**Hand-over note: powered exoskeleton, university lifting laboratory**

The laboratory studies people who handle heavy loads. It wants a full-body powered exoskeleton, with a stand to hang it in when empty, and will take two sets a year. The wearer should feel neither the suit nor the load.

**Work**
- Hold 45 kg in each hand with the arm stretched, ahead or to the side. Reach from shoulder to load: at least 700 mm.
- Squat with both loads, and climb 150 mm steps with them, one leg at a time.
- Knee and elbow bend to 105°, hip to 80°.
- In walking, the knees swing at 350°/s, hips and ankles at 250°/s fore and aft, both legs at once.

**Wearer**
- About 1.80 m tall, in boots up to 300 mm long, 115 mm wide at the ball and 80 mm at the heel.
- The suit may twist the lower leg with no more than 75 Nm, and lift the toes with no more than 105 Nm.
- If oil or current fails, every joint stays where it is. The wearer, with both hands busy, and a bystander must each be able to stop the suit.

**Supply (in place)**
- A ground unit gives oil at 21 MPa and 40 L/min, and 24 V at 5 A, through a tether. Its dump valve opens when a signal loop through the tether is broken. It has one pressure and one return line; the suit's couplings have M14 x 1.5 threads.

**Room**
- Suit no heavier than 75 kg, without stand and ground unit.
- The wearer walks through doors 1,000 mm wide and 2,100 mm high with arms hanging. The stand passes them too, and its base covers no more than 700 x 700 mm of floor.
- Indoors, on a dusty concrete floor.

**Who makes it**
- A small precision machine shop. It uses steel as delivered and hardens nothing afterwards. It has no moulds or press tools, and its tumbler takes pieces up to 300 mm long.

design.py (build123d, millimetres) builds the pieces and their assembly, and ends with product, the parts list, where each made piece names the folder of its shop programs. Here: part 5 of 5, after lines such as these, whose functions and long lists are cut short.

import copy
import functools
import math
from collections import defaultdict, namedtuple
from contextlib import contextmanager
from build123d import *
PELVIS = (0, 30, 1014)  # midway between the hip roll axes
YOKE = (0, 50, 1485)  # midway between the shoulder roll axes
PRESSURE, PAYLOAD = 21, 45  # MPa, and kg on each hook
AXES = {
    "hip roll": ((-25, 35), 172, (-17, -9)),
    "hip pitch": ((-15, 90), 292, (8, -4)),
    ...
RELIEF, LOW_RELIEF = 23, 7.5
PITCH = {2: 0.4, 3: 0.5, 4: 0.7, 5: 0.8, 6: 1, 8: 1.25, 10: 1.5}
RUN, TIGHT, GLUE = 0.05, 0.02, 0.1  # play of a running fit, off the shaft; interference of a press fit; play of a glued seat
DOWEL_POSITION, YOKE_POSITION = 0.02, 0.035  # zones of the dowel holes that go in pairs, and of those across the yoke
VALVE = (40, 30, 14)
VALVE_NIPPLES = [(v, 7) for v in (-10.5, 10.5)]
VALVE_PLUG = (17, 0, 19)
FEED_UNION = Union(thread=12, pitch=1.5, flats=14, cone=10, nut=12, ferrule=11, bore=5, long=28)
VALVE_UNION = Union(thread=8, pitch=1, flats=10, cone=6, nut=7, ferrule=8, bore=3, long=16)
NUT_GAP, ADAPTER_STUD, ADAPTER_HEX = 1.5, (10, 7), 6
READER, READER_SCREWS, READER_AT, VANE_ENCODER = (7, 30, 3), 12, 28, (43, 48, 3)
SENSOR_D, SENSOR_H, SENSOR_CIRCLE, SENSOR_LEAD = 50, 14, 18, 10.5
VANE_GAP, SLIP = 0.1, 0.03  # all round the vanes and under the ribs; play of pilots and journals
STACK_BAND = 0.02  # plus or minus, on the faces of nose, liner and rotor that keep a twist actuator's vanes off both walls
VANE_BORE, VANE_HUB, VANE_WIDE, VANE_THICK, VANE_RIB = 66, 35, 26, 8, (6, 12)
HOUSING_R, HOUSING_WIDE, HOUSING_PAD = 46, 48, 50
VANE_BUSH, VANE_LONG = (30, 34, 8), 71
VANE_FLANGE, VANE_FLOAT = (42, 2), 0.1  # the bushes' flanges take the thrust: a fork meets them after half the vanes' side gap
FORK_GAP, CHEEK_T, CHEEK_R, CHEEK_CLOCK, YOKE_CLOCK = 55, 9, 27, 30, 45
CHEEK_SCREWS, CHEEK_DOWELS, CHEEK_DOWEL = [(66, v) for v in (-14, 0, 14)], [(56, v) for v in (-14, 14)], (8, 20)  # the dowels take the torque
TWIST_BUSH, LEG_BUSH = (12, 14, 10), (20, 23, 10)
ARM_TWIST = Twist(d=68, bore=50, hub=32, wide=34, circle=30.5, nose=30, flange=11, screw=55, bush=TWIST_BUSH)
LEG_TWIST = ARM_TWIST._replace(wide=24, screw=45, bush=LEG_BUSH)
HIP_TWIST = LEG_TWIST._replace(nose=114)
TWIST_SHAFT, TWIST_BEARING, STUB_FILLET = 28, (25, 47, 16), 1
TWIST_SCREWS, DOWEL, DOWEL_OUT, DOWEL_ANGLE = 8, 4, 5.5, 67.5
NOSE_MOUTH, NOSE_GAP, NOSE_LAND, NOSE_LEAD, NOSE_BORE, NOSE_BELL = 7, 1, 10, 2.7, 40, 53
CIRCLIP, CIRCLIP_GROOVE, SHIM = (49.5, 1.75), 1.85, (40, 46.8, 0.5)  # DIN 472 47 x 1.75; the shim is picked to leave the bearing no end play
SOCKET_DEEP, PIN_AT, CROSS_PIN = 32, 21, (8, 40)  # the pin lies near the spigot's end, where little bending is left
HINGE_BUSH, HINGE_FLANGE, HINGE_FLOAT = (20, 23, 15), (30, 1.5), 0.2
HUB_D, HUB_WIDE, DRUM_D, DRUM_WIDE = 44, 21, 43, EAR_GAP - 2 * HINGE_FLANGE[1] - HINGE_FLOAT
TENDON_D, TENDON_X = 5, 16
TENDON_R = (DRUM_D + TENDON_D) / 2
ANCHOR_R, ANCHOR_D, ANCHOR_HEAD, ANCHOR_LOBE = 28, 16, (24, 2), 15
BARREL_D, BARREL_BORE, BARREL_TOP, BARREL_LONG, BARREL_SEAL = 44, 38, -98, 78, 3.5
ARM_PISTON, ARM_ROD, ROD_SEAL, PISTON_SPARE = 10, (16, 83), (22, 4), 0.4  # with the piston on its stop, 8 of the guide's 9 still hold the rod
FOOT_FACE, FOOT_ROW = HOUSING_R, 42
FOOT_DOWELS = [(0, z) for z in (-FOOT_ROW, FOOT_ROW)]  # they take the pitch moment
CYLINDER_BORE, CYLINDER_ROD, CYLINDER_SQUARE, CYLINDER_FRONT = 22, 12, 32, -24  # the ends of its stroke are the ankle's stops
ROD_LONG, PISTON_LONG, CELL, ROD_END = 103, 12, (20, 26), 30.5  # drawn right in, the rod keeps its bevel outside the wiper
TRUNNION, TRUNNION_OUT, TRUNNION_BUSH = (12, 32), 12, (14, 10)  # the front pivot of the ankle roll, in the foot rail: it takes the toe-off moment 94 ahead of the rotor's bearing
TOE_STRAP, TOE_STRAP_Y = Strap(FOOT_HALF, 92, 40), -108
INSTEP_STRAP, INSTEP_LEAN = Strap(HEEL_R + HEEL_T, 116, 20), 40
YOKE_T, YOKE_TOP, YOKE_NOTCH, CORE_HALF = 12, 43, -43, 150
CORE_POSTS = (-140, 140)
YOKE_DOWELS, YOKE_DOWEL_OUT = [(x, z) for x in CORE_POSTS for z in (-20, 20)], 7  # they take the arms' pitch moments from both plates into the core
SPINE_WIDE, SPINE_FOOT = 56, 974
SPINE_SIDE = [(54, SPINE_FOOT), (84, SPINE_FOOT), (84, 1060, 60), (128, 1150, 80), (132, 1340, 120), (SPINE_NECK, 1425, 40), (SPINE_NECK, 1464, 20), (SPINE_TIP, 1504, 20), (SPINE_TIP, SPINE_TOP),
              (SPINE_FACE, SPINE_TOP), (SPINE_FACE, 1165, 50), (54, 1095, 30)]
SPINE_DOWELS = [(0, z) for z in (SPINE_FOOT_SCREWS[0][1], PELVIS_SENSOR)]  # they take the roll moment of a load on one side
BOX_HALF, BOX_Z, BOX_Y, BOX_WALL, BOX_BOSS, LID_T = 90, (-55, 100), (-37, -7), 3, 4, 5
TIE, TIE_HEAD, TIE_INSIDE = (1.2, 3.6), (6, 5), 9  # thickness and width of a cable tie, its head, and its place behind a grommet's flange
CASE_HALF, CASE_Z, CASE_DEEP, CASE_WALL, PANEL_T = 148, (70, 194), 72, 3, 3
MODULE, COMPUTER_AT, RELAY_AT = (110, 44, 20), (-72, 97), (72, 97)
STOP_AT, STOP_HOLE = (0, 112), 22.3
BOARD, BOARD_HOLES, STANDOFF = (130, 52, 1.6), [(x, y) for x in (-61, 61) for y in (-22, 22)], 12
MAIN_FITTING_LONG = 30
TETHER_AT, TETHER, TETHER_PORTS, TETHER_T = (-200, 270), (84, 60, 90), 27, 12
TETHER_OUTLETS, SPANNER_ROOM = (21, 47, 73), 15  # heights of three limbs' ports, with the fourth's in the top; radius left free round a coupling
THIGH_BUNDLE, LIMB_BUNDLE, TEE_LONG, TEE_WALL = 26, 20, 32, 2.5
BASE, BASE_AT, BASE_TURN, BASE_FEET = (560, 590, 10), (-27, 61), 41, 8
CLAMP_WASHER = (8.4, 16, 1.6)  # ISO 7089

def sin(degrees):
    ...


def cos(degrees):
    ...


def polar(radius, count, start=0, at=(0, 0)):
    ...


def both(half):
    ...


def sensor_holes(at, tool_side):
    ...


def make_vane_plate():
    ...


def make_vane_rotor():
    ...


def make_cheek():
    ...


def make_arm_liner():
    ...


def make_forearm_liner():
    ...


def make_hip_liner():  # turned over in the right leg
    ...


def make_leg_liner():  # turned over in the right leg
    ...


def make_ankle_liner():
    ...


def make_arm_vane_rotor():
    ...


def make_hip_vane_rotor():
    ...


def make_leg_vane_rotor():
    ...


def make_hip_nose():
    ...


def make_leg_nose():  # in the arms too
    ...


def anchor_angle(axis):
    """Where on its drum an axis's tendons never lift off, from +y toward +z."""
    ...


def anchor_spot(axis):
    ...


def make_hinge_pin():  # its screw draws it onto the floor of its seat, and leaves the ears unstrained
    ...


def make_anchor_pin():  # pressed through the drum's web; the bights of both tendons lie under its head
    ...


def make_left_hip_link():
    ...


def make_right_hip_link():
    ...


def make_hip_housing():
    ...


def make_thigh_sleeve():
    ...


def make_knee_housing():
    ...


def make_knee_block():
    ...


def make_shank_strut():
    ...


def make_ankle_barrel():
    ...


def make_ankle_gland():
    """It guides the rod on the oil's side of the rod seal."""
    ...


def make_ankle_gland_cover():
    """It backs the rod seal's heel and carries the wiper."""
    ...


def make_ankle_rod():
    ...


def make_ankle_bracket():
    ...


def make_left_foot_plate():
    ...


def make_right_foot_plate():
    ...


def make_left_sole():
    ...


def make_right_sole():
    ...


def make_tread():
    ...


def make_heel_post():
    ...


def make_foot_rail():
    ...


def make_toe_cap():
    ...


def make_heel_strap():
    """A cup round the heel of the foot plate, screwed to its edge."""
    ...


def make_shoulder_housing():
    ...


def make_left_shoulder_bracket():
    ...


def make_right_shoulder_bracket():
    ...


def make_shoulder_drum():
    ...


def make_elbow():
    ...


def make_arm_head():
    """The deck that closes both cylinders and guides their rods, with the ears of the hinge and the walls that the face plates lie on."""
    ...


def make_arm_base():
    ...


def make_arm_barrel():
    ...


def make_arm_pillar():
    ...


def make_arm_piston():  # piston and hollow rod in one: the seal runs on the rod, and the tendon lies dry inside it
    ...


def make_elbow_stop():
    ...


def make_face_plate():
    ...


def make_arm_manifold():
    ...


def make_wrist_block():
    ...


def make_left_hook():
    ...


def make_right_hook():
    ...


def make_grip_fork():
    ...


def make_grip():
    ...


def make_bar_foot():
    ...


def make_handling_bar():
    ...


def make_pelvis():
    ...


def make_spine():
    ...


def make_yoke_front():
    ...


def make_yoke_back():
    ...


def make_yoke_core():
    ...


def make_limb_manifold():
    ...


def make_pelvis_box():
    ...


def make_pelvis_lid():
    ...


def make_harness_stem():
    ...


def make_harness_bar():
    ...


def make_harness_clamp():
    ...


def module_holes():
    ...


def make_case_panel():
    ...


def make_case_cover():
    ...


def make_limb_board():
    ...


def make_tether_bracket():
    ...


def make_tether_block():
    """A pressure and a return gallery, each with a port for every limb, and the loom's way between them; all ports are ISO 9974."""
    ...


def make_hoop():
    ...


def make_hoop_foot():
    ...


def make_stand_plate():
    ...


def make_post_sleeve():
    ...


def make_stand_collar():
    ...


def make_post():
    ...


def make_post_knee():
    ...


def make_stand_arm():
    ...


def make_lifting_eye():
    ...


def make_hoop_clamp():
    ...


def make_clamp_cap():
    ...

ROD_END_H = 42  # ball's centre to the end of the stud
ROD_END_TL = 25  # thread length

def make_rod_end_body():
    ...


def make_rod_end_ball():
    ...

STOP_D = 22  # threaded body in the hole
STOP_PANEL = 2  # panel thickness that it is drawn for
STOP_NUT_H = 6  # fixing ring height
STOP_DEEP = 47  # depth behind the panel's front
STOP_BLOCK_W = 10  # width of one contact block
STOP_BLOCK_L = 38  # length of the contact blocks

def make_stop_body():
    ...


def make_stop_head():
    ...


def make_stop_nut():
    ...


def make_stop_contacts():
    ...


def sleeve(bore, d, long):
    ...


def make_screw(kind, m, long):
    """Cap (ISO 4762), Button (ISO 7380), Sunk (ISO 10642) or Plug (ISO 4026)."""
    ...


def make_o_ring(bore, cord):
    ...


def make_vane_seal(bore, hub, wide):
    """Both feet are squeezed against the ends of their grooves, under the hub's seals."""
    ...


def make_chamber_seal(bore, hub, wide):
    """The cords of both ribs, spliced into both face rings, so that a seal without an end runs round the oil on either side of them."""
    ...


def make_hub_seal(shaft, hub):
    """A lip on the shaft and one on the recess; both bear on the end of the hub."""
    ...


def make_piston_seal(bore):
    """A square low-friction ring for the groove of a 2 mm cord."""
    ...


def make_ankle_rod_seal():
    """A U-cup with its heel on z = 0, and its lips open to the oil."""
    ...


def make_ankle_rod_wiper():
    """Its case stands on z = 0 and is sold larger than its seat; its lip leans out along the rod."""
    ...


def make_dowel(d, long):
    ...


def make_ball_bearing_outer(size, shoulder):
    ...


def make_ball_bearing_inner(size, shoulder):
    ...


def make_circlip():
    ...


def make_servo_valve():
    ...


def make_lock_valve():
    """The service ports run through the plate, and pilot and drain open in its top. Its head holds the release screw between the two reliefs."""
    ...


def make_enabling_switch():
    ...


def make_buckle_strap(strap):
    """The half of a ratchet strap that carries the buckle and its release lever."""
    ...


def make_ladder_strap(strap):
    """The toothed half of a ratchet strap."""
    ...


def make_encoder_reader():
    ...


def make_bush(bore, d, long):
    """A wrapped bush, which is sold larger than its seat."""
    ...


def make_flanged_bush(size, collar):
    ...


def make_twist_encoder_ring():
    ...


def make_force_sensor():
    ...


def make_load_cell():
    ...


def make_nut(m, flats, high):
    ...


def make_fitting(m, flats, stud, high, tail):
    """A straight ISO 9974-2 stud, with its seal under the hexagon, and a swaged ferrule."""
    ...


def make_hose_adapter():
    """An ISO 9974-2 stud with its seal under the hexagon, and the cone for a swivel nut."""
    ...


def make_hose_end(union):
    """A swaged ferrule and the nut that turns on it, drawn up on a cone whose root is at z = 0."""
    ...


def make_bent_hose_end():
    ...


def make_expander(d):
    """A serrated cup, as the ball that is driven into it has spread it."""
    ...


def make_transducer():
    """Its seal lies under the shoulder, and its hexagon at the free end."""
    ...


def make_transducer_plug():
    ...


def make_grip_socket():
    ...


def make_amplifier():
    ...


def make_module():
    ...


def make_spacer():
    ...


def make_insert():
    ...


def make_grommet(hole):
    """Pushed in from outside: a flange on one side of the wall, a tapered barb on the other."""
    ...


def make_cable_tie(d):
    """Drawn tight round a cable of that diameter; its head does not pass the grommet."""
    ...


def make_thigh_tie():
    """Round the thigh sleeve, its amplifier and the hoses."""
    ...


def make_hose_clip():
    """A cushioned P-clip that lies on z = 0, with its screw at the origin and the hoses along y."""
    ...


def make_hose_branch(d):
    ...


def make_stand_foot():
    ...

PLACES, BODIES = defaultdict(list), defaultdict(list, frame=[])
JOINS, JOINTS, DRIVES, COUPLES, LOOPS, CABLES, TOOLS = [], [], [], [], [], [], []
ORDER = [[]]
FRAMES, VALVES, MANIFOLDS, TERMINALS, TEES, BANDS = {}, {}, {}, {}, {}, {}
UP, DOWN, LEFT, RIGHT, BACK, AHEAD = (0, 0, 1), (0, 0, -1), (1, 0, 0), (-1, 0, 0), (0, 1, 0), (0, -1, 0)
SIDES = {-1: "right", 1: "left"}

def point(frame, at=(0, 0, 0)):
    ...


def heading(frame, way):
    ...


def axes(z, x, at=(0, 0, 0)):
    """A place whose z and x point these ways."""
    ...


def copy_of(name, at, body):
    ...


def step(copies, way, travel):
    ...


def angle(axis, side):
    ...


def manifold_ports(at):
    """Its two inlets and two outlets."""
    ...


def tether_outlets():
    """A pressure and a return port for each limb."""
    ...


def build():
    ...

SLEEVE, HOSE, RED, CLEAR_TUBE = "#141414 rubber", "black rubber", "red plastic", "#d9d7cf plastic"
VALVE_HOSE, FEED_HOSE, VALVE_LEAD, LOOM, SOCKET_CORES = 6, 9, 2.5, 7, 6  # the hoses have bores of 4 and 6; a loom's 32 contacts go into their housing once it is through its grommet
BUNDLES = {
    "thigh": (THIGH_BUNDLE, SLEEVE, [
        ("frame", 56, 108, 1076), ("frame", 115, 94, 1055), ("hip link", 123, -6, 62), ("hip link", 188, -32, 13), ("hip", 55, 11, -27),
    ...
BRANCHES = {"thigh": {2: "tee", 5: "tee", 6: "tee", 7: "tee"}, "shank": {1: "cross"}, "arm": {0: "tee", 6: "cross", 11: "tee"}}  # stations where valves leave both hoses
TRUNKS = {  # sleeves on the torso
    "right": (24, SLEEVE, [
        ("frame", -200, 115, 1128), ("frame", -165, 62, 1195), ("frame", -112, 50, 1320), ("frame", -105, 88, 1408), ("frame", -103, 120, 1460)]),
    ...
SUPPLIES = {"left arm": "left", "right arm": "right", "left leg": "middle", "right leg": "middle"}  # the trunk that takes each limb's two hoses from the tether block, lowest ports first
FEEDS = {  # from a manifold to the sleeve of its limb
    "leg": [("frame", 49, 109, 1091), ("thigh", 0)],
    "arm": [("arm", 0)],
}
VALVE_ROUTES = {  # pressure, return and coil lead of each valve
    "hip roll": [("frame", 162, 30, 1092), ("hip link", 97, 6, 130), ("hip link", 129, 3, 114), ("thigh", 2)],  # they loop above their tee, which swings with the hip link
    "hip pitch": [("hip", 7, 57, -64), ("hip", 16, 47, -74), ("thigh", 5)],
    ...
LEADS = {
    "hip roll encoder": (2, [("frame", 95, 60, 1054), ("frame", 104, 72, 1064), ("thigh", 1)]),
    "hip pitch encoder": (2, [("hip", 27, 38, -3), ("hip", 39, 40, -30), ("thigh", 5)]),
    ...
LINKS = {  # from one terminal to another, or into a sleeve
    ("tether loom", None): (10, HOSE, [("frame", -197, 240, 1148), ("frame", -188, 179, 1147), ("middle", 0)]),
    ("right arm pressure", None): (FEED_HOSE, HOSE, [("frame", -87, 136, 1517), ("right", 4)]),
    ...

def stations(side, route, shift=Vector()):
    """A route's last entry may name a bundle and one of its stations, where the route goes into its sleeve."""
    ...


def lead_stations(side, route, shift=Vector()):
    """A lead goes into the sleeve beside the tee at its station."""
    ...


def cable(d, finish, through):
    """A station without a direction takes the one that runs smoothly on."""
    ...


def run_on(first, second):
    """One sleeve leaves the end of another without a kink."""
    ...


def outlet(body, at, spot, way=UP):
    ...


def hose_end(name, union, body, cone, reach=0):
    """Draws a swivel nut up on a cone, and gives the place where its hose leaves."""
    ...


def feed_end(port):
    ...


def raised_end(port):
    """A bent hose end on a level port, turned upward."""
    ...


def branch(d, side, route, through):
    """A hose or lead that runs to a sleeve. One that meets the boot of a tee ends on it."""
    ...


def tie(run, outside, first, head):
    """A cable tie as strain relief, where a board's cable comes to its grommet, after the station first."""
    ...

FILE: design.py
def lay_tendons(side, drum, body):
    """Each tendon is a 38 kN braid of PBO fibre, doubled: its bight lies round the anchor pin, its legs side by side on the drum,
    and both ends are broomed and cast in resin in the piston's cone. It bears 60 kN, three times the piston's pull."""
    name, anchor, bight = SIDES[side], anchor_angle(drum), (ANCHOR_D + TENDON_D) / 2
    drum_body, drum_at = (f"{name} shoulder", FRAMES[f"{name} shoulder drum"]) if drum == "shoulder pitch" else (f"{name} elbow", FRAMES[f"{name} elbow"])
    about = lambda centre, radius, x, a, turn: outlet(drum_body, drum_at, (x, *polar(radius, 1, a, centre)[0]), (0, -turn * sin(a), turn * cos(a)))
    for which, turn, wrap in (("front", 1, (anchor + 65, 145)), ("rear", -1, ())):
        piston, (own, other) = f"{name} {drum} {which} piston", (-side * (TENDON_X + turn * u) for u in both(TENDON_D / 2))

        def leg(x, sense):
            """From the drum down to the piston, or up from it."""
            stops = [about((0, 0), TENDON_R, x, a, sense * turn) for a in wrap] + [outlet(body, FRAMES[body], (x, -turn * TENDON_R, -TENDON_D * (2 - bool(wrap))), (0, 0, -sense))]
            return [*stops, outlet(piston, FRAMES[piston], (x + side * TENDON_X, 0, 1 - ARM_PISTON), (0, 0, -sense))][::sense]
        cable(TENDON_D, "#b08a3c plastic", leg(other, -1) + [about(anchor_spot(drum), bight, own, anchor - turn * a, -turn) for a in (0, 60, 120, 180)] + leg(own, 1))


def lay_limbs(side):
    name = SIDES[side]
    for limb, route in FEEDS.items():
        for port in manifold_ports(MANIFOLDS[f"{name} {limb}"])[1]:
            cable(FEED_HOSE, HOSE, [raised_end(port) if limb == "arm" else feed_end(port), *stations(side, route)])
    for limb, (d, finish, route) in BUNDLES.items():
        cable(d, finish, stations(side, route))
        if limb == "shank":
            run_on(*CABLES[-2:])
        for k, kind in BRANCHES.get(limb, {}).items():
            body, at, way = CABLES[-1]["through"][k]
            TEES[side, (limb, k)] = Plane(at, z_dir=way), d / 2 + TEE_WALL
            step([copy_of(f"Hose {kind} {d}", Plane(at, z_dir=way).location, body)], UP if body == "frame" else heading(FRAMES[body], BACK), 40)  # it comes with its hoses
    ORDER[-1].append({"put": [BANDS[side]], "in_place": "tied"})
    for axis, route in VALVE_ROUTES.items():
        body, at = VALVES[f"{name} {axis}"]
        for v, z in VALVE_NIPPLES:
            start = hose_end("Valve hose fitting", VALVE_UNION, body, at * axes(LEFT, BACK, (VALVE[0] / 2, v, z)), 24 if axis == "shoulder roll" else 0)  # that one lies between the yoke's plates
            branch(VALVE_HOSE, side, route, [start, *stations(side, route, Vector(heading(at, BACK)) * math.copysign(VALVE_HOSE / 2, v))])
        branch(VALVE_LEAD, side, route, [outlet(body, at, VALVE_PLUG, LEFT), *lead_stations(side, route, Vector(heading(at, UP)) * 5)])
    for part, (d, route) in LEADS.items():
        branch(d, side, route, [TERMINALS[f"{name} {part}"], *lead_stations(side, route)])
    lay_tendons(side, "shoulder pitch", f"{name} upper arm")
    lay_tendons(side, "elbow", f"{name} forearm")


def lay_torso():
    ends = dict(TERMINALS)
    block = Pos(*TETHER_AT, SPINE_FOOT)
    ends["tether loom"] = outlet("frame", block, (0, 0, TETHER[2] + MAIN_FITTING_LONG))
    for trunk, ports in zip(SUPPLIES.values(), tether_outlets()):
        for port in ports:
            cable(FEED_HOSE, HOSE, [feed_end(port), *stations(1, [(trunk, 0)])])
    for limb, at in MANIFOLDS.items():
        ends[f"{limb} pressure"], ends[f"{limb} return"] = (feed_end(port) for port in manifold_ports(at)[0])
    case = Pos(*YOKE) * Pos(0, FORK_GAP / 2 + YOKE_T + PANEL_T, 0)
    for unit_name, (x, z) in (("computer", COMPUTER_AT), ("relay", RELAY_AT)):
        for k in range(8):
            ends[f"{unit_name} {k + 1}"] = outlet("frame", case, (x + 13 * (k - 3.5), MODULE[2], z + 8), BACK)
    for k, u in enumerate(both(STOP_BLOCK_W / 2)):
        for pole, way in (("in", 1), ("out", -1)):
            ends[f"stop {k + 1} {pole}"] = outlet("frame", case, (STOP_AT[0] + u, CASE_DEEP - STOP_DEEP + 8, STOP_AT[1] + way * (STOP_BLOCK_L / 2 - 5)), (0, 0, way))
    for d, finish, route in TRUNKS.values():
        cable(d, finish, stations(1, route))
    for (start, end), (d, finish, route) in LINKS.items():
        last = [[*ends[end][:2], [-v for v in ends[end][2]]]] if end else []
        cable(d, finish, [ends[start], *stations(1, route), *last])
        if any(name in (start, end) for name in ("right leg supply", "left leg supply", "right leg loom", "left leg loom")):
            tie(CABLES[-1], lambda at: abs(at.X) - BOX_HALF + TIE_INSIDE, -2 if end else 0, UP)
        elif start.endswith("arm loom"):
            tie(CABLES[-1], lambda at: YOKE[2] + CASE_Z[0] + TIE_INSIDE - at.Z, 1, BACK)


def tether_port(u, z):
    return [TETHER_AT[0] + u, TETHER_AT[1], SPINE_FOOT + z]


def lay_cables():
    cable(SOCKET_CORES, HOSE, [["frame", tether_port(0, z)] for z in (0, TETHER[2] + MAIN_FITTING_LONG)])
    lay_torso()
    for side in SIDES:
        lay_limbs(side)


# ---- What the pieces are

AL7075, AL6061, STEEL, SHAFT = "aluminium 7075-T6", "aluminium 6061-T6", "mild steel S235", "alloy steel 42CrMo4"
BRIGHT, BLACK, DARK, PALE = "aluminium", "#17181a paint", "#252d31 paint", "#c3c9cc paint"
GREY, TAN, BROWN, OLIVE, AMBER = (f"{colour} anodised aluminium" for colour in ("#85827a", "#c9b27c", "#5e453a", "#5c5544", "#a8651c"))
STANDARD = {"Cap": ("ISO4762", "12.9"), "Button": ("ISO7380", "10.9"), "Sunk": ("ISO10642", "10.9"), "Plug": ("ISO4026", "45H")}


def made(folder, material, finish):
    return {"folder": folder, "material": material, "finish": finish}


def unit(name, material, finish, grams, threads=()):
    return {"bought": name, "material": material, "finish": finish, "grams": grams} | ({"threads": threads} if threads else {})


def thread(male, d, start, end, pitch=None):
    return {"male": male, "d": d, "pitch": pitch or PITCH[d], "from": list(start), "to": list(end)}


def union_thread(male, union, root=(0, 0, 0), way=UP):
    start, end = (Vector(root) + Vector(way) * reach for reach in (0 if male else NUT_GAP, union.cone))
    return thread(male, union.thread, start, end, union.pitch)


def lock_valve(reliefs):
    return unit(f"dual poppet lock valve, sandwich plate, 35 MPa, 12 L/min, shut by springs, opened by a supply pilot of 10 MPa, {reliefs}, make-up checks, manual release screw, face seals",
                "aluminium", "#9a968e metal", 60)


PORT = [thread(True, 14, (0, 0, 0), (0, 0, -11), 1.5)]


def small_parts():
    """Screws and nitrile O-rings, by their names. Every screw is set in threadlocker. Those of class 12.9 are not electroplated."""
    entries = {}
    for name in PLACES:
        *words, size = name.split()
        if words[-1:] == ["screw"]:
            standard, grade = STANDARD[words[-2]]
            bright = "zinc flake steel" if grade == "12.9" else "zinc steel"
            entries[name] = {"bought": f"{standard} {size}", "material": f"alloy steel class {grade}", "finish": "blackened steel" if words[0] == "Black" else bright}
        elif words == ["O-ring"]:
            entries[name] = {"bought": f"ORING {size}", "material": "rubber NBR"}
    return entries


def dowelled(seat, holes, zone=DOWEL_POSITION):
    """The tolerances of a piece that lies on the face through seat; holes are points on the axes of its dowels."""
    return {"datums": [seat, *holes], "features": [{"at": at, "position": zone} for at in holes]}


def stacked(seat, *faces):
    """The tolerances of a piece whose faces are held to the one through seat."""
    return {"datums": [seat], "features": [{"at": at, "place": STACK_BAND} for at in (seat, *faces)]}


def twist_stack(kind, twist, liners):
    """The bearing places the rotor between the walls of its chamber: from the nose's face to its floor, and back from the rotor's shoulder."""
    floor, rim = NOSE_MOUTH + TWIST_BEARING[2] - twist.nose, polar(twist.circle, 1, 180 / TWIST_SCREWS)[0]
    hub = (twist.hub + TWIST_SHAFT) / 4
    return {
        f"{kind} nose": stacked((*rim, 0), (TWIST_BEARING[1] / 2 - 1, 0, floor)),
        f"{kind} vane rotor": stacked(((TWIST_SHAFT + TWIST_BEARING[0]) / 4, 0, floor - twist.wide), (hub, 0, VANE_GAP - twist.wide), (hub, 0, -VANE_GAP)),
        **{f"{name} liner": stacked((*rim, -twist.wide), (*rim, 0)) for name in liners},
    }


def tolerances():
    """Both dowels of a pair bear torque, so neither stands in a slot: their holes are held to close positions instead."""
    deep = CHEEK_DOWEL[1] / 4
    return {
        "Shoulder housing": dowelled((0, -FOOT_FACE, 0), [(z, deep - FOOT_FACE, y) for y, z in FOOT_DOWELS]),
        **{f"{name.title()} shoulder bracket": dowelled((side * FOOT_FACE, 0, 0), [(side * (FOOT_FACE + deep), *spot) for spot in FOOT_DOWELS]) for side, name in SIDES.items()},
        "Cheek": dowelled((CHEEK_DOWELS[0][0], 0, -CHEEK_T / 2), [(*spot, 0) for spot in CHEEK_DOWELS]),
        **{name: dowelled((CORE_POSTS[0], side * FORK_GAP / 2, 0), [(x, side * (FORK_GAP / 2 + deep), z) for x, z in YOKE_DOWELS], YOKE_POSITION) for name, side in (("Yoke front", -1), ("Yoke back", 1))},
        "Yoke core": dowelled((CORE_POSTS[0], FORK_GAP / 2, 0), [(x, FORK_GAP / 2 - deep, z) for x, z in YOKE_DOWELS], YOKE_POSITION),
        "Pelvis": dowelled((0, HOUSING_WIDE / 2, 0), [(x, HOUSING_WIDE / 2 - deep, z) for x, z in SPINE_DOWELS]),
        "Spine": dowelled((0, SPINE_SIDE[0][0], PELVIS[2]), [(x, SPINE_SIDE[0][0] + deep, PELVIS[2] + z) for x, z in SPINE_DOWELS]),
        **twist_stack("Arm", ARM_TWIST, ("Arm", "Forearm")),
        **twist_stack("Hip", HIP_TWIST, ("Hip",)),
        **twist_stack("Leg", LEG_TWIST, ("Leg", "Ankle")),
    }


def copies(part, name):
    return [at * part for at in PLACES[name]]


def stance(right=(), left=(), **arms):
    legs = {(axis, side): value for side, leg in zip(SIDES, (right, left)) for axis, value in zip(AXES, leg)}
    arms = {(axis.replace("_", " "), side): value for axis, value in arms.items() for side in SIDES}
    return {f"{SIDES[side]} {axis}": value - angle(axis, side) for (axis, side), value in (legs | arms).items()}


if __name__ == "__main__":
    build()
    assembly = Compound(children=[
        *copies(make_stand_plate(), "Stand plate"),  # Stand plate
        *copies(make_post(), "Post"),  # Post
        *copies(make_post_sleeve(), "Post sleeve"),  # Post sleeve
        *copies(make_post_knee(), "Post knee"),  # Post knee
        *copies(make_stand_arm(), "Stand arm"),  # Stand arm
        *copies(make_stand_collar(), "Stand collar"),  # Stand collar
        *copies(make_lifting_eye(), "Lifting eye"),  # Lifting eye
        *copies(make_hoop_clamp(), "Hoop clamp"),  # Hoop clamp
        *copies(make_clamp_cap(), "Clamp cap"),  # Clamp cap
        *copies(make_hoop(), "Hoop"),  # Hoop
        *copies(make_hoop_foot(), "Hoop foot"),  # Hoop foot
        *copies(make_yoke_front(), "Yoke front"),  # Yoke front
        *copies(make_yoke_back(), "Yoke back"),  # Yoke back
        *copies(make_yoke_core(), "Yoke core"),  # Yoke core

        *copies(make_spine(), "Spine"),  # Spine
        *copies(make_pelvis(), "Pelvis"),  # Pelvis
        *copies(make_pelvis_box(), "Pelvis box"),  # Pelvis box
        *copies(make_pelvis_lid(), "Pelvis lid"),  # Pelvis lid
        *copies(make_harness_stem(), "Harness stem"),  # Harness stem
        *copies(make_harness_bar(), "Harness bar"),  # Harness bar
        *copies(make_harness_clamp(), "Harness clamp"),  # Harness clamp
        *copies(make_case_panel(), "Case panel"),  # Case panel
        *copies(make_case_cover(), "Case cover"),  # Case cover
        *copies(make_limb_board(), "Limb board"),  # Limb board
        *copies(make_limb_manifold(), "Limb manifold"),  # Limb manifold
        *copies(make_tether_bracket(), "Tether bracket"),  # Tether bracket
        *copies(make_tether_block(), "Tether block"),  # Tether block
        *copies(make_vane_plate(), "Vane plate"),  # Vane plate
        *copies(make_vane_plate(), "Knee plate"),  # Knee plate
        *copies(make_vane_rotor(), "Vane rotor"),  # Vane rotor
        *copies(make_cheek(), "Cheek"),  # Cheek
        *copies(make_arm_liner(), "Arm liner"),  # Arm liner
        *copies(make_forearm_liner(), "Forearm liner"),  # Forearm liner
        *copies(make_hip_liner(), "Hip liner"),  # Hip liner
        *copies(make_leg_liner(), "Leg liner"),  # Leg liner
        *copies(make_ankle_liner(), "Ankle liner"),  # Ankle liner
        *copies(make_arm_vane_rotor(), "Arm vane rotor"),  # Arm vane rotor
        *copies(make_hip_vane_rotor(), "Hip vane rotor"),  # Hip vane rotor
        *copies(make_leg_vane_rotor(), "Leg vane rotor"),  # Leg vane rotor
        *copies(make_leg_nose(), "Arm nose"),  # Arm nose
        *copies(make_hip_nose(), "Hip nose"),  # Hip nose
        *copies(make_leg_nose(), "Leg nose"),  # Leg nose
        *copies(make_hinge_pin(), "Hinge pin"),  # Hinge pin
        *copies(make_left_hip_link(), "Left hip link"),  # Left hip link
        *copies(make_right_hip_link(), "Right hip link"),  # Right hip link
        *copies(make_hip_housing(), "Hip housing"),  # Hip housing
        *copies(make_thigh_sleeve(), "Thigh sleeve"),  # Thigh sleeve
        *copies(make_knee_housing(), "Knee housing"),  # Knee housing
        *copies(make_knee_block(), "Knee block"),  # Knee block
        *copies(make_shank_strut(), "Shank strut"),  # Shank strut
        *copies(make_ankle_barrel(), "Ankle barrel"),  # Ankle barrel
        *copies(make_ankle_gland(), "Ankle gland"),  # Ankle gland
        *copies(make_ankle_gland_cover(), "Ankle gland cover"),  # Ankle gland cover
        *copies(make_ankle_rod(), "Ankle rod"),  # Ankle rod
        *copies(make_ankle_bracket(), "Ankle bracket"),  # Ankle bracket
        *copies(make_heel_post(), "Heel post"),  # Heel post
        *copies(make_foot_rail(), "Foot rail"),  # Foot rail
        *copies(make_left_foot_plate(), "Left foot plate"),  # Left foot plate
        *copies(make_right_foot_plate(), "Right foot plate"),  # Right foot plate
        *copies(make_left_sole(), "Left sole"),  # Left sole
        *copies(make_right_sole(), "Right sole"),  # Right sole
        *copies(make_tread(), "Tread"),  # Tread
        *copies(make_toe_cap(), "Toe cap"),  # Toe cap
        *copies(make_heel_strap(), "Heel strap"),  # Heel strap
        *copies(make_shoulder_housing(), "Shoulder housing"),  # Shoulder housing
        *copies(make_left_shoulder_bracket(), "Left shoulder bracket"),  # Left shoulder bracket
        *copies(make_right_shoulder_bracket(), "Right shoulder bracket"),  # Right shoulder bracket
        *copies(make_shoulder_drum(), "Shoulder drum"),  # Shoulder drum
        *copies(make_elbow(), "Elbow"),  # Elbow
        *copies(make_arm_head(), "Arm head"),  # Arm head
        *copies(make_arm_base(), "Arm base"),  # Arm base
        *copies(make_arm_barrel(), "Arm barrel"),  # Arm barrel
        *copies(make_arm_pillar(), "Arm pillar"),  # Arm pillar
        *copies(make_arm_piston(), "Arm piston"),  # Arm piston
        *copies(make_face_plate(), "Face plate"),  # Face plate
        *copies(make_arm_manifold(), "Arm manifold"),  # Arm manifold
        *copies(make_wrist_block(), "Wrist block"),  # Wrist block
        *copies(make_left_hook(), "Left hook"),  # Left hook
        *copies(make_right_hook(), "Right hook"),  # Right hook
        *copies(make_grip_fork(), "Grip fork"),  # Grip fork
        *copies(make_grip(), "Grip"),  # Grip
        *copies(make_bar_foot(), "Bar foot"),  # Bar foot
        *copies(make_handling_bar(), "Handling bar"),  # Handling bar
        *copies(make_anchor_pin(), "Anchor pin"),  # Anchor pin
        *copies(make_elbow_stop(), "Elbow stop"),  # Elbow stop
        *copies(make_piston_seal(CYLINDER_BORE), "Ankle piston seal"),  # Ankle piston seal
        *copies(make_ankle_rod_seal(), "Ankle rod seal"),  # Ankle rod seal
        *copies(make_ankle_rod_wiper(), "Ankle rod wiper"),  # Ankle rod wiper
        *copies(make_piston_seal(BARREL_BORE), "Arm piston seal"),  # Arm piston seal
        *copies(make_screw("Plug", 8, 30), "Bar stud"),  # Bar stud
        *copies(make_spacer(), "Board spacer"),  # Board spacer
        *copies(make_cable_tie(4), "Cable tie 4"),  # Cable tie 4
        *copies(make_cable_tie(LOOM), "Cable tie 7"),  # Cable tie 7
        *copies(make_dowel(*CHEEK_DOWEL), "Cheek dowel"),  # Cheek dowel
        *copies(sleeve(*CLAMP_WASHER), "Clamp washer"),  # Clamp washer
        *copies(make_circlip(), "Circlip"),  # Circlip
        *copies(sleeve(*SHIM), "Bearing shim"),  # Bearing shim
        *copies(make_module(), "Control computer"),  # Control computer
        *copies(make_dowel(*CROSS_PIN), "Cross pin"),  # Cross pin
        *copies(make_dowel(DOWEL, LEG_TWIST.wide + 2 * DOWEL_OUT), "Dowel 4x35"),  # Dowel 4x35
        *copies(make_dowel(DOWEL, ARM_TWIST.wide + 2 * DOWEL_OUT), "Dowel 4x45"),  # Dowel 4x45
        *copies(make_enabling_switch(), "Enabling switch"),  # Enabling switch
        *copies(make_encoder_reader(), "Encoder reader"),  # Encoder reader
        *copies(make_bush(8 + SLIP, 10, 12), "Eye bush"),  # Eye bush
        *copies(make_dowel(8, 32), "Eye pin"),  # Eye pin
        *copies(make_force_sensor(), "Force sensor"),  # Force sensor
        *copies(make_grip_socket(), "Grip socket"),  # Grip socket
        *copies(make_grommet(12), "Grommet 12"),  # Grommet 12
        *copies(make_grommet(20), "Grommet 20"),  # Grommet 20
        *copies(make_flanged_bush(HINGE_BUSH, HINGE_FLANGE), "Hinge bush"),  # Hinge bush
        *copies(sleeve(DRUM_D + GLUE, 49, 5), "Hinge encoder ring"),  # Hinge encoder ring
        *copies(make_hose_adapter(), "Hose adapter"),  # Hose adapter
        *copies(make_hose_end(FEED_UNION), "Hose fitting"),  # Hose fitting
        *copies(make_bent_hose_end(), "Bent hose fitting"),  # Bent hose fitting
        *copies(make_hose_end(VALVE_UNION), "Valve hose fitting"),  # Valve hose fitting
        *copies(make_expander(4), "Expander plug 4"),  # Expander plug 4
        *copies(make_expander(5), "Expander plug 5"),  # Expander plug 5
        *copies(make_hose_clip(), "Hose clip"),  # Hose clip
        *copies(make_hose_branch(THIGH_BUNDLE), "Hose tee 26"),  # Hose tee 26
        *copies(make_hose_branch(LIMB_BUNDLE), "Hose tee 20"),  # Hose tee 20
        *copies(make_hose_branch(LIMB_BUNDLE), "Hose cross 20"),  # Hose cross 20
        *copies(make_thigh_tie(), "Thigh tie"),  # Thigh tie
        *copies(make_load_cell(), "Load cell"),  # Load cell
        *copies(make_nut(8, 13, 4), "Lock nut"),  # Lock nut
        *copies(make_fitting(14, 19, 11, MAIN_FITTING_LONG, 15), "Loom gland"),  # Loom gland
        *copies(make_lock_valve(), "Lock valve"),  # Lock valve
        *copies(make_lock_valve(), "Twist lock valve"),  # Twist lock valve
        *copies(make_lock_valve(), "Ankle lock valve"),  # Ankle lock valve
        *copies(make_o_ring(6, 1.5), "O-ring 6x1.5"),  # O-ring 6x1.5
        *copies(make_o_ring(19, 1.5), "O-ring 19x1.5"),  # O-ring 19x1.5
        *copies(make_o_ring(41, 1.5), "O-ring 41x1.5"),  # O-ring 41x1.5
        *copies(make_fitting(14, 19, 11, 70, 19), "Oil coupling"),  # Oil coupling
        *copies(make_fitting(14, 19, 11, 50, 16), "Return coupling"),  # Return coupling
        *copies(make_transducer(), "Pressure transducer"),  # Pressure transducer
        *copies(make_rod_end_ball(), "Rod end ball"),  # Rod end ball
        *copies(make_rod_end_body(), "Rod end body"),  # Rod end body
        *copies(sleeve(8.4, 30, 2), "Rotor washer"),  # Rotor washer
        *copies(make_module(), "Safety relay"),  # Safety relay
        *copies(make_amplifier(), "Sensor amplifier"),  # Sensor amplifier
        *copies(make_servo_valve(), "Servo valve"),  # Servo valve
        *copies(make_stand_foot(), "Stand foot"),  # Stand foot
        *copies(make_stop_body(), "Stop button body"),  # Stop button body
        *copies(make_stop_contacts(), "Stop button contacts"),  # Stop button contacts
        *copies(make_stop_head(), "Stop button head"),  # Stop button head
        *copies(make_stop_nut(), "Stop button nut"),  # Stop button nut
        *copies(make_buckle_strap(TOE_STRAP), "Toe strap"),  # Toe strap
        *copies(make_ladder_strap(TOE_STRAP), "Toe ladder"),  # Toe ladder
        *copies(make_buckle_strap(INSTEP_STRAP), "Instep strap"),  # Instep strap
        *copies(make_ladder_strap(INSTEP_STRAP), "Instep ladder"),  # Instep ladder
        *copies(sleeve(ARM_ROD[0] - 0.5, ROD_SEAL[0] + 0.3, ROD_SEAL[1]), "Rod seal"),  # Rod seal
        *copies(make_fitting(14, 19, 11, 36, 18), "Tether socket"),  # Tether socket
        *copies(make_insert(), "Threaded insert"),  # Threaded insert
        *copies(make_transducer_plug(), "Transducer plug"),  # Transducer plug
        *copies(make_ball_bearing_inner(TWIST_BEARING, 33), "Twist bearing inner ring"),  # Twist bearing inner ring
        *copies(make_ball_bearing_outer(TWIST_BEARING, 33), "Twist bearing outer ring"),  # Twist bearing outer ring
        *copies(make_bush(*TWIST_BUSH), "Twist bush"),  # Twist bush
        *copies(make_bush(*LEG_BUSH), "Leg bush"),  # Leg bush
        *copies(make_bush(TRUNNION[0] + RUN, *TRUNNION_BUSH), "Trunnion bush"),  # Trunnion bush
        *copies(make_dowel(*TRUNNION), "Trunnion pin"),  # Trunnion pin
        *copies(make_twist_encoder_ring(), "Twist encoder ring"),  # Twist encoder ring
        *copies(sleeve(37, TWIST_BEARING[1] - GLUE, 4), "Twist encoder stator"),  # Twist encoder stator
        *copies(make_flanged_bush(VANE_BUSH, VANE_FLANGE), "Vane bush"),  # Vane bush
        *copies(sleeve(*VANE_ENCODER), "Vane encoder ring"),  # Vane encoder ring
        *copies(make_vane_seal(LEG_TWIST.bore, LEG_TWIST.hub, LEG_TWIST.wide), "Vane seal 24"),  # Vane seal 24
        *copies(make_vane_seal(VANE_BORE, VANE_HUB, VANE_WIDE), "Vane seal 26"),  # Vane seal 26
        *copies(make_vane_seal(ARM_TWIST.bore, ARM_TWIST.hub, ARM_TWIST.wide), "Vane seal 34"),  # Vane seal 34
        *copies(make_chamber_seal(LEG_TWIST.bore, LEG_TWIST.hub, LEG_TWIST.wide), "Chamber seal 24"),  # Chamber seal 24
        *copies(make_chamber_seal(VANE_BORE, VANE_HUB, VANE_WIDE), "Chamber seal 26"),  # Chamber seal 26
        *copies(make_chamber_seal(ARM_TWIST.bore, ARM_TWIST.hub, ARM_TWIST.wide), "Chamber seal 34"),  # Chamber seal 34
        *copies(make_hub_seal(VANE_BUSH[0], VANE_HUB), "Vane hub seal"),  # Vane hub seal
        *copies(make_hub_seal(TWIST_SHAFT, LEG_TWIST.hub), "Twist hub seal"),  # Twist hub seal
        *copies(make_screw("Button", 4, 12), "Black Button screw M4x12"),  # Black Button screw M4x12
        *copies(make_screw("Button", 4, 16), "Black Button screw M4x16"),  # Black Button screw M4x16
        *copies(make_screw("Button", 5, 16), "Black Button screw M5x16"),  # Black Button screw M5x16
        *copies(make_screw("Button", 6, 20), "Black Button screw M6x20"),  # Black Button screw M6x20
        *copies(make_screw("Cap", 5, 20), "Black Cap screw M5x20"),  # Black Cap screw M5x20
        *copies(make_screw("Cap", 6, 25), "Black Cap screw M6x25"),  # Black Cap screw M6x25
        *copies(make_screw("Cap", 6, 30), "Black Cap screw M6x30"),  # Black Cap screw M6x30
        *copies(make_screw("Sunk", 3, 16), "Black Sunk screw M3x16"),  # Black Sunk screw M3x16
        *copies(make_screw("Sunk", 5, 12), "Black Sunk screw M5x12"),  # Black Sunk screw M5x12
        *copies(make_screw("Sunk", 6, 25), "Black Sunk screw M6x25"),  # Black Sunk screw M6x25
        *copies(make_screw("Button", 3, 8), "Button screw M3x8"),  # Button screw M3x8
        *copies(make_screw("Button", 4, 8), "Button screw M4x8"),  # Button screw M4x8
        *copies(make_screw("Button", 4, 12), "Button screw M4x12"),  # Button screw M4x12
        *copies(make_screw("Button", 5, 12), "Button screw M5x12"),  # Button screw M5x12
        *copies(make_screw("Button", 6, 20), "Button screw M6x20"),  # Button screw M6x20
        *copies(make_screw("Button", 8, 16), "Button screw M8x16"),  # Button screw M8x16
        *copies(make_screw("Cap", 3, 6), "Cap screw M3x6"),  # Cap screw M3x6
        *copies(make_screw("Cap", 3, 16), "Cap screw M3x16"),  # Cap screw M3x16
        *copies(make_screw("Cap", 3, 30), "Cap screw M3x30"),  # Cap screw M3x30
        *copies(make_screw("Cap", 4, 20), "Cap screw M4x20"),  # Cap screw M4x20
        *copies(make_screw("Cap", 4, 30), "Cap screw M4x30"),  # Cap screw M4x30
        *copies(make_screw("Cap", 4, 40), "Cap screw M4x40"),  # Cap screw M4x40
        *copies(make_screw("Cap", 4, 45), "Cap screw M4x45"),  # Cap screw M4x45
        *copies(make_screw("Cap", 4, 55), "Cap screw M4x55"),  # Cap screw M4x55
        *copies(make_screw("Cap", 5, 20), "Cap screw M5x20"),  # Cap screw M5x20
        *copies(make_screw("Cap", 5, 25), "Cap screw M5x25"),  # Cap screw M5x25
        *copies(make_screw("Cap", 6, 20), "Cap screw M6x20"),  # Cap screw M6x20
        *copies(make_screw("Cap", 6, 100), "Cap screw M6x100"),  # Cap screw M6x100
        *copies(make_screw("Cap", 8, 20), "Cap screw M8x20"),  # Cap screw M8x20
        *copies(make_screw("Cap", 8, 30), "Cap screw M8x30"),  # Cap screw M8x30
        *copies(make_screw("Cap", 8, 35), "Cap screw M8x35"),  # Cap screw M8x35
        *copies(make_screw("Cap", 8, 45), "Cap screw M8x45"),  # Cap screw M8x45
        *copies(make_screw("Cap", 8, 60), "Cap screw M8x60"),  # Cap screw M8x60
        *copies(make_screw("Cap", 8, 75), "Black Cap screw M8x75"),  # Black Cap screw M8x75
        *copies(make_screw("Cap", 8, 100), "Cap screw M8x100"),  # Cap screw M8x100
        *copies(make_screw("Plug", 5, 5), "Plug screw M5x5"),  # Plug screw M5x5
        *copies(make_screw("Sunk", 2, 6), "Sunk screw M2x6"),  # Sunk screw M2x6
        *copies(make_screw("Sunk", 5, 12), "Sunk screw M5x12"),  # Sunk screw M5x12
        *copies(make_screw("Sunk", 5, 16), "Sunk screw M5x16"),  # Sunk screw M5x16
        *copies(make_screw("Sunk", 5, 20), "Sunk screw M5x20"),  # Sunk screw M5x20
        *copies(make_screw("Sunk", 6, 30), "Sunk screw M6x30"),  # Sunk screw M6x30
    ])

    pieces = {
        "Stand plate": made("stand_plate", STEEL, BLACK),
        "Post": made("post", STEEL, BLACK),
        "Post sleeve": made("post_sleeve", STEEL, BLACK),
        "Post knee": made("post_knee", STEEL, BLACK),
        "Stand arm": made("stand_arm", STEEL, BLACK),
        "Stand collar": made("stand_collar", STEEL, BLACK),
        "Lifting eye": made("lifting_eye", STEEL, "#b4b4b0 paint"),
        "Hoop clamp": made("hoop_clamp", STEEL, BLACK),
        "Clamp cap": made("clamp_cap", AL6061, BLACK),
        "Hoop": made("hoop", "stainless steel 304", "stainless steel"),
        "Hoop foot": made("hoop_foot", "stainless steel 304", "stainless steel"),
        "Yoke front": made("yoke_front", AL7075, DARK),
        "Yoke back": made("yoke_back", AL7075, DARK),
        "Yoke core": made("yoke_core", AL6061, DARK),
        "Spine": made("spine", AL7075, BRIGHT),
        "Pelvis": made("pelvis", AL7075, GREY),
        "Pelvis box": made("pelvis_box", AL6061, GREY),
        "Pelvis lid": made("pelvis_lid", AL6061, PALE),
        "Harness stem": made("harness_stem", AL6061, BRIGHT),
        "Harness bar": made("harness_bar", AL6061, BRIGHT),
        "Harness clamp": made("harness_clamp", AL6061, BRIGHT),
        "Case panel": made("case_panel", "aluminium 5052-H32", DARK),
        "Case cover": made("case_cover", "PA12", "#77736c plastic"),
        "Limb board": made("limb_board", "FR4", "green"),
        "Limb manifold": made("limb_manifold", AL6061, BRIGHT),
        "Tether bracket": made("tether_bracket", AL6061, DARK),
        "Tether block": made("tether_block", AL6061, PALE),
        "Vane plate": made("vane_plate", AL7075, GREY),
        "Knee plate": made("vane_plate", AL7075, TAN),
        "Vane rotor": made("vane_rotor", SHAFT, "steel"),
        "Cheek": made("cheek", AL7075, BRIGHT),
        "Arm liner": made("arm_liner", SHAFT, "blackened steel"),
        "Forearm liner": made("forearm_liner", SHAFT, "blackened steel"),
        "Hip liner": made("hip_liner", SHAFT, "blackened steel"),
        "Ankle liner": made("ankle_liner", SHAFT, "blackened steel"),
        "Leg liner": made("leg_liner", SHAFT, "blackened steel"),
        "Arm vane rotor": made("arm_vane_rotor", SHAFT, "steel"),
        "Hip vane rotor": made("hip_vane_rotor", SHAFT, "steel"),
        "Leg vane rotor": made("leg_vane_rotor", SHAFT, "steel"),
        "Arm nose": made("leg_nose", AL7075, BROWN),
        "Hip nose": made("hip_nose", AL7075, BROWN),
        "Leg nose": made("leg_nose", AL7075, GREY),
        "Hinge pin": made("hinge_pin", SHAFT, "steel"),
        "Left hip link": made("left_hip_link", AL7075, BRIGHT),
        "Right hip link": made("right_hip_link", AL7075, BRIGHT),
        "Hip housing": made("hip_housing", AL7075, GREY),
        "Thigh sleeve": made("thigh_sleeve", AL6061, OLIVE),
        "Knee housing": made("knee_housing", AL7075, TAN),
        "Knee block": made("knee_block", AL7075, BRIGHT),
        "Shank strut": made("shank_strut", AL7075, BRIGHT),
        "Ankle barrel": made("ankle_barrel", AL7075, GREY),
        "Ankle gland": made("ankle_gland", "phosphor bronze", "bronze"),
        "Ankle gland cover": made("ankle_gland_cover", AL7075, GREY),
        "Ankle rod": made("ankle_rod", SHAFT, "chrome"),
        "Ankle bracket": made("ankle_bracket", AL7075, BRIGHT),
        "Heel post": made("heel_post", AL7075, BRIGHT),
        "Foot rail": made("foot_rail", AL6061, BRIGHT),
        "Left foot plate": made("left_foot_plate", AL7075, BRIGHT),
        "Right foot plate": made("right_foot_plate", AL7075, BRIGHT),
        "Left sole": made("left_sole", AL7075, DARK),
        "Right sole": made("right_sole", AL7075, DARK),
        "Tread": made("tread", "rubber", "black rubber"),
        "Toe cap": made("toe_cap", "aluminium A356", BRIGHT),
        "Heel strap": made("heel_strap", "PA12", "black plastic"),
        "Shoulder housing": made("shoulder_housing", AL7075, GREY),
        "Left shoulder bracket": made("left_shoulder_bracket", AL7075, BRIGHT),
        "Right shoulder bracket": made("right_shoulder_bracket", AL7075, BRIGHT),
        "Shoulder drum": made("shoulder_drum", AL7075, BRIGHT),
        "Elbow": made("elbow", AL7075, BROWN),
        "Arm head": made("arm_head", AL7075, BRIGHT),
        "Arm base": made("arm_base", AL7075, BRIGHT),
        "Arm barrel": made("arm_barrel", AL7075, AMBER),
        "Arm pillar": made("arm_pillar", AL7075, BRIGHT),
        "Arm piston": made("arm_piston", SHAFT, "chrome"),
        "Face plate": made("face_plate", AL7075, PALE),
        "Arm manifold": made("arm_manifold", AL7075, BRIGHT),
        "Wrist block": made("wrist_block", AL7075, BROWN),
        "Left hook": made("left_hook", AL7075, PALE),
        "Right hook": made("right_hook", AL7075, PALE),
        "Grip fork": made("grip_fork", AL6061, BRIGHT),
        "Grip": made("grip", "acetal (POM)", "#35332a plastic"),
        "Bar foot": made("bar_foot", AL6061, DARK),
        "Handling bar": made("handling_bar", "acetal (POM)", "black plastic"),
        "Anchor pin": made("anchor_pin", SHAFT, "steel"),
        "Elbow stop": made("elbow_stop", AL7075, BRIGHT),
        "Ankle piston seal": unit("low-friction square piston seal for 22 bore, 400 bar", "polyurethane rubber", "blue", 0.4),
        "Ankle rod seal": unit("hydraulic rod seal 12 x 20 x 5, polyurethane u-cup, 400 bar", "polyurethane rubber", "blue", 0.97),
        "Ankle rod wiper": unit("metal-cased rod wiper seal 12 x 18 x 3.5/5, press-in, nitrile lip of 90 Shore A", "rubber NBR", "black rubber", 1.5),
        "Arm piston seal": unit("low-friction square piston seal for 38 bore, 400 bar", "polyurethane rubber", "blue", 0.4),
        "Bar stud": {"bought": "ISO4026 M8x30"},
        "Board spacer": unit("hexagon standoff M3 x 12", "brass", "nickel", 2, [thread(False, 3, (0, 0, 0), (0, 0, STANDOFF))]),
        "Cable tie 4": unit("cable tie 3.6 x 100", "PA6", "black plastic", 0.2),
        "Cable tie 7": unit("cable tie 3.6 x 100", "PA6", "black plastic", 0.2),
        "Cheek dowel": unit("dowel pin ISO 8734 8 x 20, hardened and ground", "hardened steel", "ground steel", 7.8),
        "Clamp washer": {"bought": "ISO7089 M8", "finish": "zinc steel"},
        "Circlip": unit("bore circlip DIN 472 47 x 1.75", "spring steel", "blackened steel", 7.5) | {"flexible": True},
        "Bearing shim": unit("shim ring 40 x 47, 0.5 to 0.7 thick in steps of 0.02", "spring steel", "steel", 1.8),
        "Control computer": unit("fanless real-time computer with IMU and four CAN ports, 24 V 12 W", "aluminium", "dark grey paint", 220, [thread(False, 3, (*at, 0), (*at, 9)) for at in module_holes()]),
        "Cross pin": unit("dowel pin ISO 8734 8 x 40, hardened and ground", "hardened steel", "ground steel", 15.6),
        "Dowel 4x35": unit("dowel pin ISO 8734 4 x 35, hardened and ground", "hardened steel", "ground steel", 3.4),
        "Dowel 4x45": unit("dowel pin ISO 8734 4 x 45, hardened and ground", "hardened steel", "ground steel", 4.4),
        "Enabling switch": unit("three-position enabling switch bar, two channels, 24 V 1 A, with lead", "PA6", "black plastic", 12),
        "Encoder reader": unit("magnetic encoder read head, absolute 16 bit, 5 V", "potted epoxy", "black plastic", 2),
        "Eye bush": unit("wrapped composite bush 8 x 10 x 12", "steel with bronze and PTFE lining", "tin-plated steel", 2.5),
        "Eye pin": {"bought": "ISO2338 8x32"},
        "Force sensor": unit("six-axis force and torque sensor 50 x 14, 6 kN, 5 V", "stainless steel", "stainless steel", 130, [thread(False, 5, (*at, z), (*at, abs(z - 12.5))) for z in (0, SENSOR_H) for at in sensor_holes((0, 0), z > 0)]),
        "Grip socket": unit("angled sensor socket M8x1 with keyed plug, 4 pin", "nickel-plated brass", "nickel", 22, [thread(True, 8, (0, 0, 0), (0, 0, 12), 1)]),
        "Grommet 12": unit("push-in rubber grommet for a 12 mm hole, 12 x 8, 3 mm panel", "rubber", "black rubber", 0.9) | {"flexible": True},
        "Grommet 20": unit("push-in rubber grommet for a 20 mm hole, 20 x 15, 3 mm panel", "rubber", "black rubber", 2.2) | {"flexible": True},
        "Hinge bush": unit("flanged composite bush 20 x 23 x 16.5, 70 kN static", "steel with bronze and PTFE lining", "tin-plated steel", 16),
        "Hinge encoder ring": unit("magnetic encoder ring 43 x 49", "stainless steel 430", "blackened steel", 21),
        "Hose adapter": unit("straight adapter, ISO 9974-2 stud M10x1 to cone M12x1.5, 35 MPa", "zinc steel", "zinc steel", 16,
                             [thread(True, ADAPTER_STUD[0], (0, 0, 0), (0, 0, -ADAPTER_STUD[1]), 1), union_thread(True, FEED_UNION, (0, 0, ADAPTER_HEX))]),
        "Hose fitting": unit("swaged hose end DN6 with swivel nut M12x1.5 and sealing cone, 35 MPa", "zinc steel", "zinc steel", 17, [union_thread(False, FEED_UNION)]),
        "Bent hose fitting": unit("swaged hose end DN6, bent 45 degrees, with swivel nut M12x1.5 and sealing cone, 35 MPa", "zinc steel", "zinc steel", 19, [union_thread(False, FEED_UNION)]),
        "Valve hose fitting": unit("swaged hose end DN4 with swivel nut M8x1 and sealing cone, 35 MPa", "zinc steel", "zinc steel", 5, [union_thread(False, VALVE_UNION)]),
        "Expander plug 4": unit("ball expander sealing plug 4 x 4, for a drilled hole, 35 MPa", "stainless steel", "stainless steel", 0.3),
        "Expander plug 5": unit("ball expander sealing plug 5 x 5.5, for a drilled hole, 35 MPa", "stainless steel", "stainless steel", 0.7),
        "Hose clip": unit("cushioned P-clip DIN 3016, 20 x 12", "zinc steel", "blackened steel", 10),
        "Hose tee 26": unit("pair of swaged hose tees DN6, branch DN4, 35 MPa, in a boot for a 26 mm sleeve", "zinc steel", "black rubber", 34),
        "Hose tee 20": unit("pair of swaged hose tees DN6, branch DN4, 35 MPa, in a boot for a 20 mm sleeve", "zinc steel", "black rubber", 32),
        "Hose cross 20": unit("pair of swaged hose crosses DN6, branches DN4, 35 MPa, in a boot for a 20 mm sleeve", "zinc steel", "black rubber", 40),
        "Thigh tie": unit("cable tie 3.6 x 300", "PA6", "black plastic", 1.3),
        "Load cell": unit("in-line load cell 10 kN, M8, 5 V", "stainless steel", "stainless steel", 55, [thread(True, 8, (0, 0, 0), (0, 0, 10)), thread(False, 8, (0, 0, -CELL[1]), (0, 0, 14 - CELL[1]))]),
        "Lock nut": {"bought": "ISO4035 M8"},
        "Loom gland": unit("cable gland M14x1.5", "PA6", "black plastic", 6, PORT),
        "Lock valve": lock_valve(f"both port reliefs at {RELIEF} MPa"),
        "Twist lock valve": lock_valve(f"both port reliefs at {LOW_RELIEF} MPa"),
        "Ankle lock valve": lock_valve(f"port reliefs at {RELIEF} MPa on the cap side and {LOW_RELIEF} MPa on the rod side"),
        "Oil coupling": unit("flat-face quick coupling M14x1.5, socket half, 35 MPa, 40 L/min", "zinc steel", "zinc steel", 130, PORT),
        "Return coupling": unit("flat-face quick coupling M14x1.5, plug half, 35 MPa, 40 L/min", "zinc steel", "zinc steel", 75, PORT),
        "Pressure transducer": unit("pressure transducer 25 MPa, M6 with bonded seal, 5 V", "stainless steel", "stainless steel", 28, [thread(True, 6, (0, 0, 0), (0, 0, -6))]),
        "Rod end ball": unit("rod end M8, male, right-hand, bore 8, 10 kN", "bearing steel", "chrome", 10),
        "Rod end body": unit("rod end M8, male, right-hand, bore 8, 10 kN", "zinc steel", "zinc steel", 22, [thread(True, 8, (0, 0, -ROD_END_H), (0, 0, ROD_END_TL - ROD_END_H))]),
        "Rotor washer": unit("large washer M8, 8.4 x 30 x 2", "stainless steel", "stainless steel", 10),
        "Safety relay": unit("two-channel safety relay with fuse, 24 V 6 A", "PA6", "yellow plastic", 120, [thread(False, 3, (*at, 0), (*at, 9)) for at in module_holes()]),
        "Sensor amplifier": unit("potted load cell amplifier, 5 V", "potted epoxy", "#2f6fd0 plastic", 9),
        "Servo valve": unit("two-stage servo valve 21 MPa, 12 L/min, 24 V 20 mA, miniature, with four sealed face ports and two cone nipples", "stainless steel", "#9a968e metal", 140,
                            [union_thread(True, VALVE_UNION, (VALVE[0] / 2, *at), LEFT) for at in VALVE_NIPPLES]),
        "Stand foot": unit("rubber foot 30 x 8 with M8 stud", "steel and rubber", "zinc steel", 16, [thread(True, 8, (0, 0, 0), (0, 0, BASE[2] + 1))]),
        "Stop button body": unit("emergency stop button 22 mm, 30 mm head, twist release, 2 NC", "PA6", "black plastic", 14, [thread(True, STOP_D, (0, 0, -13), (0, 0, -0.5), 1.5)]),
        "Stop button contacts": unit("emergency stop button 22 mm, 30 mm head, twist release, 2 NC", "PA6", "grey plastic", 28),
        "Stop button head": unit("emergency stop button 22 mm, 30 mm head, twist release, 2 NC", "PA6", "red plastic", 9),
        "Stop button nut": unit("emergency stop button 22 mm, 30 mm head, twist release, 2 NC", "PA6", "grey plastic", 4, [thread(False, STOP_D, (0, 0, -STOP_PANEL - STOP_NUT_H), (0, 0, -STOP_PANEL), 1.5)]),
        "Toe strap": unit("ratchet binding strap 40 wide, with buckle, release lever and ladder", "TPU", "black plastic", 32),
        "Toe ladder": unit("ratchet binding strap 40 wide, with buckle, release lever and ladder", "TPU", "black plastic", 16),
        "Instep strap": unit("ratchet binding strap 20 wide, with buckle, release lever and ladder", "TPU", "black plastic", 20),
        "Instep ladder": unit("ratchet binding strap 20 wide, with buckle, release lever and ladder", "TPU", "black plastic", 10),
        "Rod seal": unit("polyurethane u-cup rod seal 16 x 22 x 4, 400 bar", "polyurethane rubber", "blue", 0.8),
        "Tether socket": unit("keyed circular socket M14x1.5, 8 pin, 24 V 8 A", "nickel-plated brass", "nickel", 35, PORT),
        "Threaded insert": {"bought": "INSERT M4x8"},
        "Transducer plug": unit("keyed push-pull sensor plug, 4 pin", "PA6", "black plastic", 3),
        "Twist bearing inner ring": unit("double-row angular contact ball bearing 3005-2RS, 25 x 47 x 16", "bearing steel 100Cr6", "ground steel", 42),
        "Twist bearing outer ring": unit("double-row angular contact ball bearing 3005-2RS, 25 x 47 x 16", "bearing steel 100Cr6", "ground steel", 68),
        "Twist bush": unit("wrapped composite bush 12 x 14 x 10", "steel with bronze and PTFE lining", "tin-plated steel", 3),
        "Leg bush": unit("wrapped composite bush 20 x 23 x 10", "steel with bronze and PTFE lining", "tin-plated steel", 7.5),
        "Trunnion bush": unit("wrapped composite bush 12 x 14 x 10", "steel with bronze and PTFE lining", "tin-plated steel", 3),
        "Trunnion pin": unit("dowel pin ISO 8734 12 x 32, hardened and ground", "hardened steel", "ground steel", 28),
        "Twist encoder ring": unit("hollow-shaft magnetic encoder 25 x 47, absolute 16 bit, 5 V", "stainless steel 430", "steel", 24),
        "Twist encoder stator": unit("hollow-shaft magnetic encoder 25 x 47, absolute 16 bit, 5 V", "potted epoxy", "black plastic", 5),
        "Vane bush": unit("flanged composite bush 30 x 34 x 10, flange 42 x 2, 55 kN static", "steel with bronze and PTFE lining", "tin-plated steel", 22),
        "Vane encoder ring": unit("magnetic encoder ring 43 x 48", "stainless steel 430", "steel", 8),
        "Vane seal 24": unit("polyurethane seal cord 2.5, 93 Shore A, 42 long, mitred and spliced, with upset ends", "polyurethane rubber", "blue", 0.3),
        "Vane seal 26": unit("polyurethane seal cord 2.5, 93 Shore A, 57 long, mitred and spliced, with upset ends", "polyurethane rubber", "blue", 0.3),
        "Vane seal 34": unit("polyurethane seal cord 2.5, 93 Shore A, 52 long, mitred and spliced, with upset ends", "polyurethane rubber", "blue", 0.3),
        "Chamber seal 24": unit("spliced polyurethane seal, 93 Shore A: two rings 52 x 1.5 and two cords 2.5, for a chamber 24 wide", "polyurethane rubber", "blue", 1.3),
        "Chamber seal 26": unit("spliced polyurethane seal, 93 Shore A: two rings 68 x 1.5 and two cords 2.5, for a chamber 26 wide", "polyurethane rubber", "blue", 1.6),
        "Chamber seal 34": unit("spliced polyurethane seal, 93 Shore A: two rings 52 x 1.5 and two cords 2.5, for a chamber 34 wide", "polyurethane rubber", "blue", 1.3),
        "Vane hub seal": unit("polyurethane rotary seal 30 x 36 x 2.2, 400 bar", "polyurethane rubber", "blue", 0.7),
        "Twist hub seal": unit("polyurethane rotary seal 28 x 33 x 2.2, 400 bar", "polyurethane rubber", "blue", 0.6),
    }

    product = {
        "name": "Full-body hydraulic exoskeleton on its stand",
        "yearly": 2,
        "pieces": pieces | small_parts(),
        "bodies": BODIES,
        "joins": JOINS,
        "joints": JOINTS,
        "loops": LOOPS,
        "couples": COUPLES,
        "drives": DRIVES,
        "tools": TOOLS,
        "tolerances": tolerances(),

        # Hydraulic rail: 21 MPa, 40 L/min from the ground unit, through two couplings that can't be mixed up, to the tether block's galleries. From there a pressure
        # and a return hose go to each limb's manifold and on down the limb, with a tee or cross to every servo valve.
        # 24 V rail, 3 A: tether socket, main loom, safety relay (fuse) and control computer (0.5 A). Each channel of the relay is held in by a contact of the stop button
        # and one of the enabling switch in each grip, so that the wearer stops the suit by letting go or clenching.
        # Switched 24 V, 2 A: from the relay through the computer's four CAN ports to the four limb boards. A second contact of the relay holds the ground unit's dump valve shut.
        # Each limb board drives its limb's servo valves (20 mA each) and makes 5 V, 0.4 A for its encoders (a select line each), its force sensors (addressed on RS-485),
        # its pressure transducers, and the ankle's load cell, which it reads through the amplifier on the thigh.
        # In place of brakes, each of the 24 axes has a lock valve. The supply reaches its pilot through the servo valve's face and holds it open both ways, wherever the spool stands.
        # When the supply is dumped or lost, it shuts the oil into the sealed actuator, and the limb stands. Its reliefs give way to a jolt, and its release screw lets a load down by hand.
        "cables": CABLES,
        "order": ORDER[0],
        "show": [
            {"move": stance(shoulder_roll=16, shoulder_pitch=5, elbow=20), "seconds": 0.5},
            {"move": stance(right=(-8, 30, -50, 85, 25, 35, -6), shoulder_roll=18, shoulder_pitch=12, arm_twist=10, elbow=80, forearm_twist=0), "seconds": 0.7},
            {"move": stance(right=(4, 52, 0, 80, 0, 20, 0), left=(2, 4, 0, 52, 0, 38, -2), shoulder_roll=14, arm_twist=-10, elbow=95), "seconds": 0.9},
            {"move": stance(right=(4, 6, 0, 56, 0, 40, -4), left=(4, 52, 0, 80, 0, 20, 0), shoulder_pitch=40, elbow=100, forearm_twist=20), "seconds": 1.0},
            {"move": stance(right=(6, 52, 5, 80, 5, 15, 4), left=(4, 6, 5, 56, 5, 40, -4), shoulder_roll=10, shoulder_pitch=115, arm_twist=0, elbow=35, forearm_twist=0), "seconds": 1.2},
            {"move": stance(right=(4, 22, 0, 58, 0, 36, -4), left=(4, 22, 0, 58, 0, 36, -4), shoulder_roll=30, shoulder_pitch=70, arm_twist=20, elbow=50, forearm_twist=-35), "seconds": 0.9},
            {"move": stance(shoulder_roll=20, shoulder_pitch=5, arm_twist=0, elbow=30, forearm_twist=0), "seconds": 0.8},
        ],
        "spec": {
            "grams": 68000 + 38000,
            "volts": 24,
            "loads": [{"on": tool["on"], "newtons": round(9.81 * tool["payload_kg"]), "way": DOWN, "at": tool["at"]} for tool in TOOLS],
            "flows": [{"of": "hydraulic oil", "bar": 10 * PRESSURE, "in": tether_port(-TETHER_PORTS, 14), "out": tether_port(-TETHER_PORTS, TETHER_OUTLETS[-1]), "bore": 7}]
            + [{"of": "hydraulic oil", "bar": 10 * PRESSURE, "in": point(inlets[0], (0, 0, -7)), "out": point(outlets[0], (0, 0, -7)), "bore": 5} for inlets, outlets in map(manifold_ports, MANIFOLDS.values())],
        },
    }
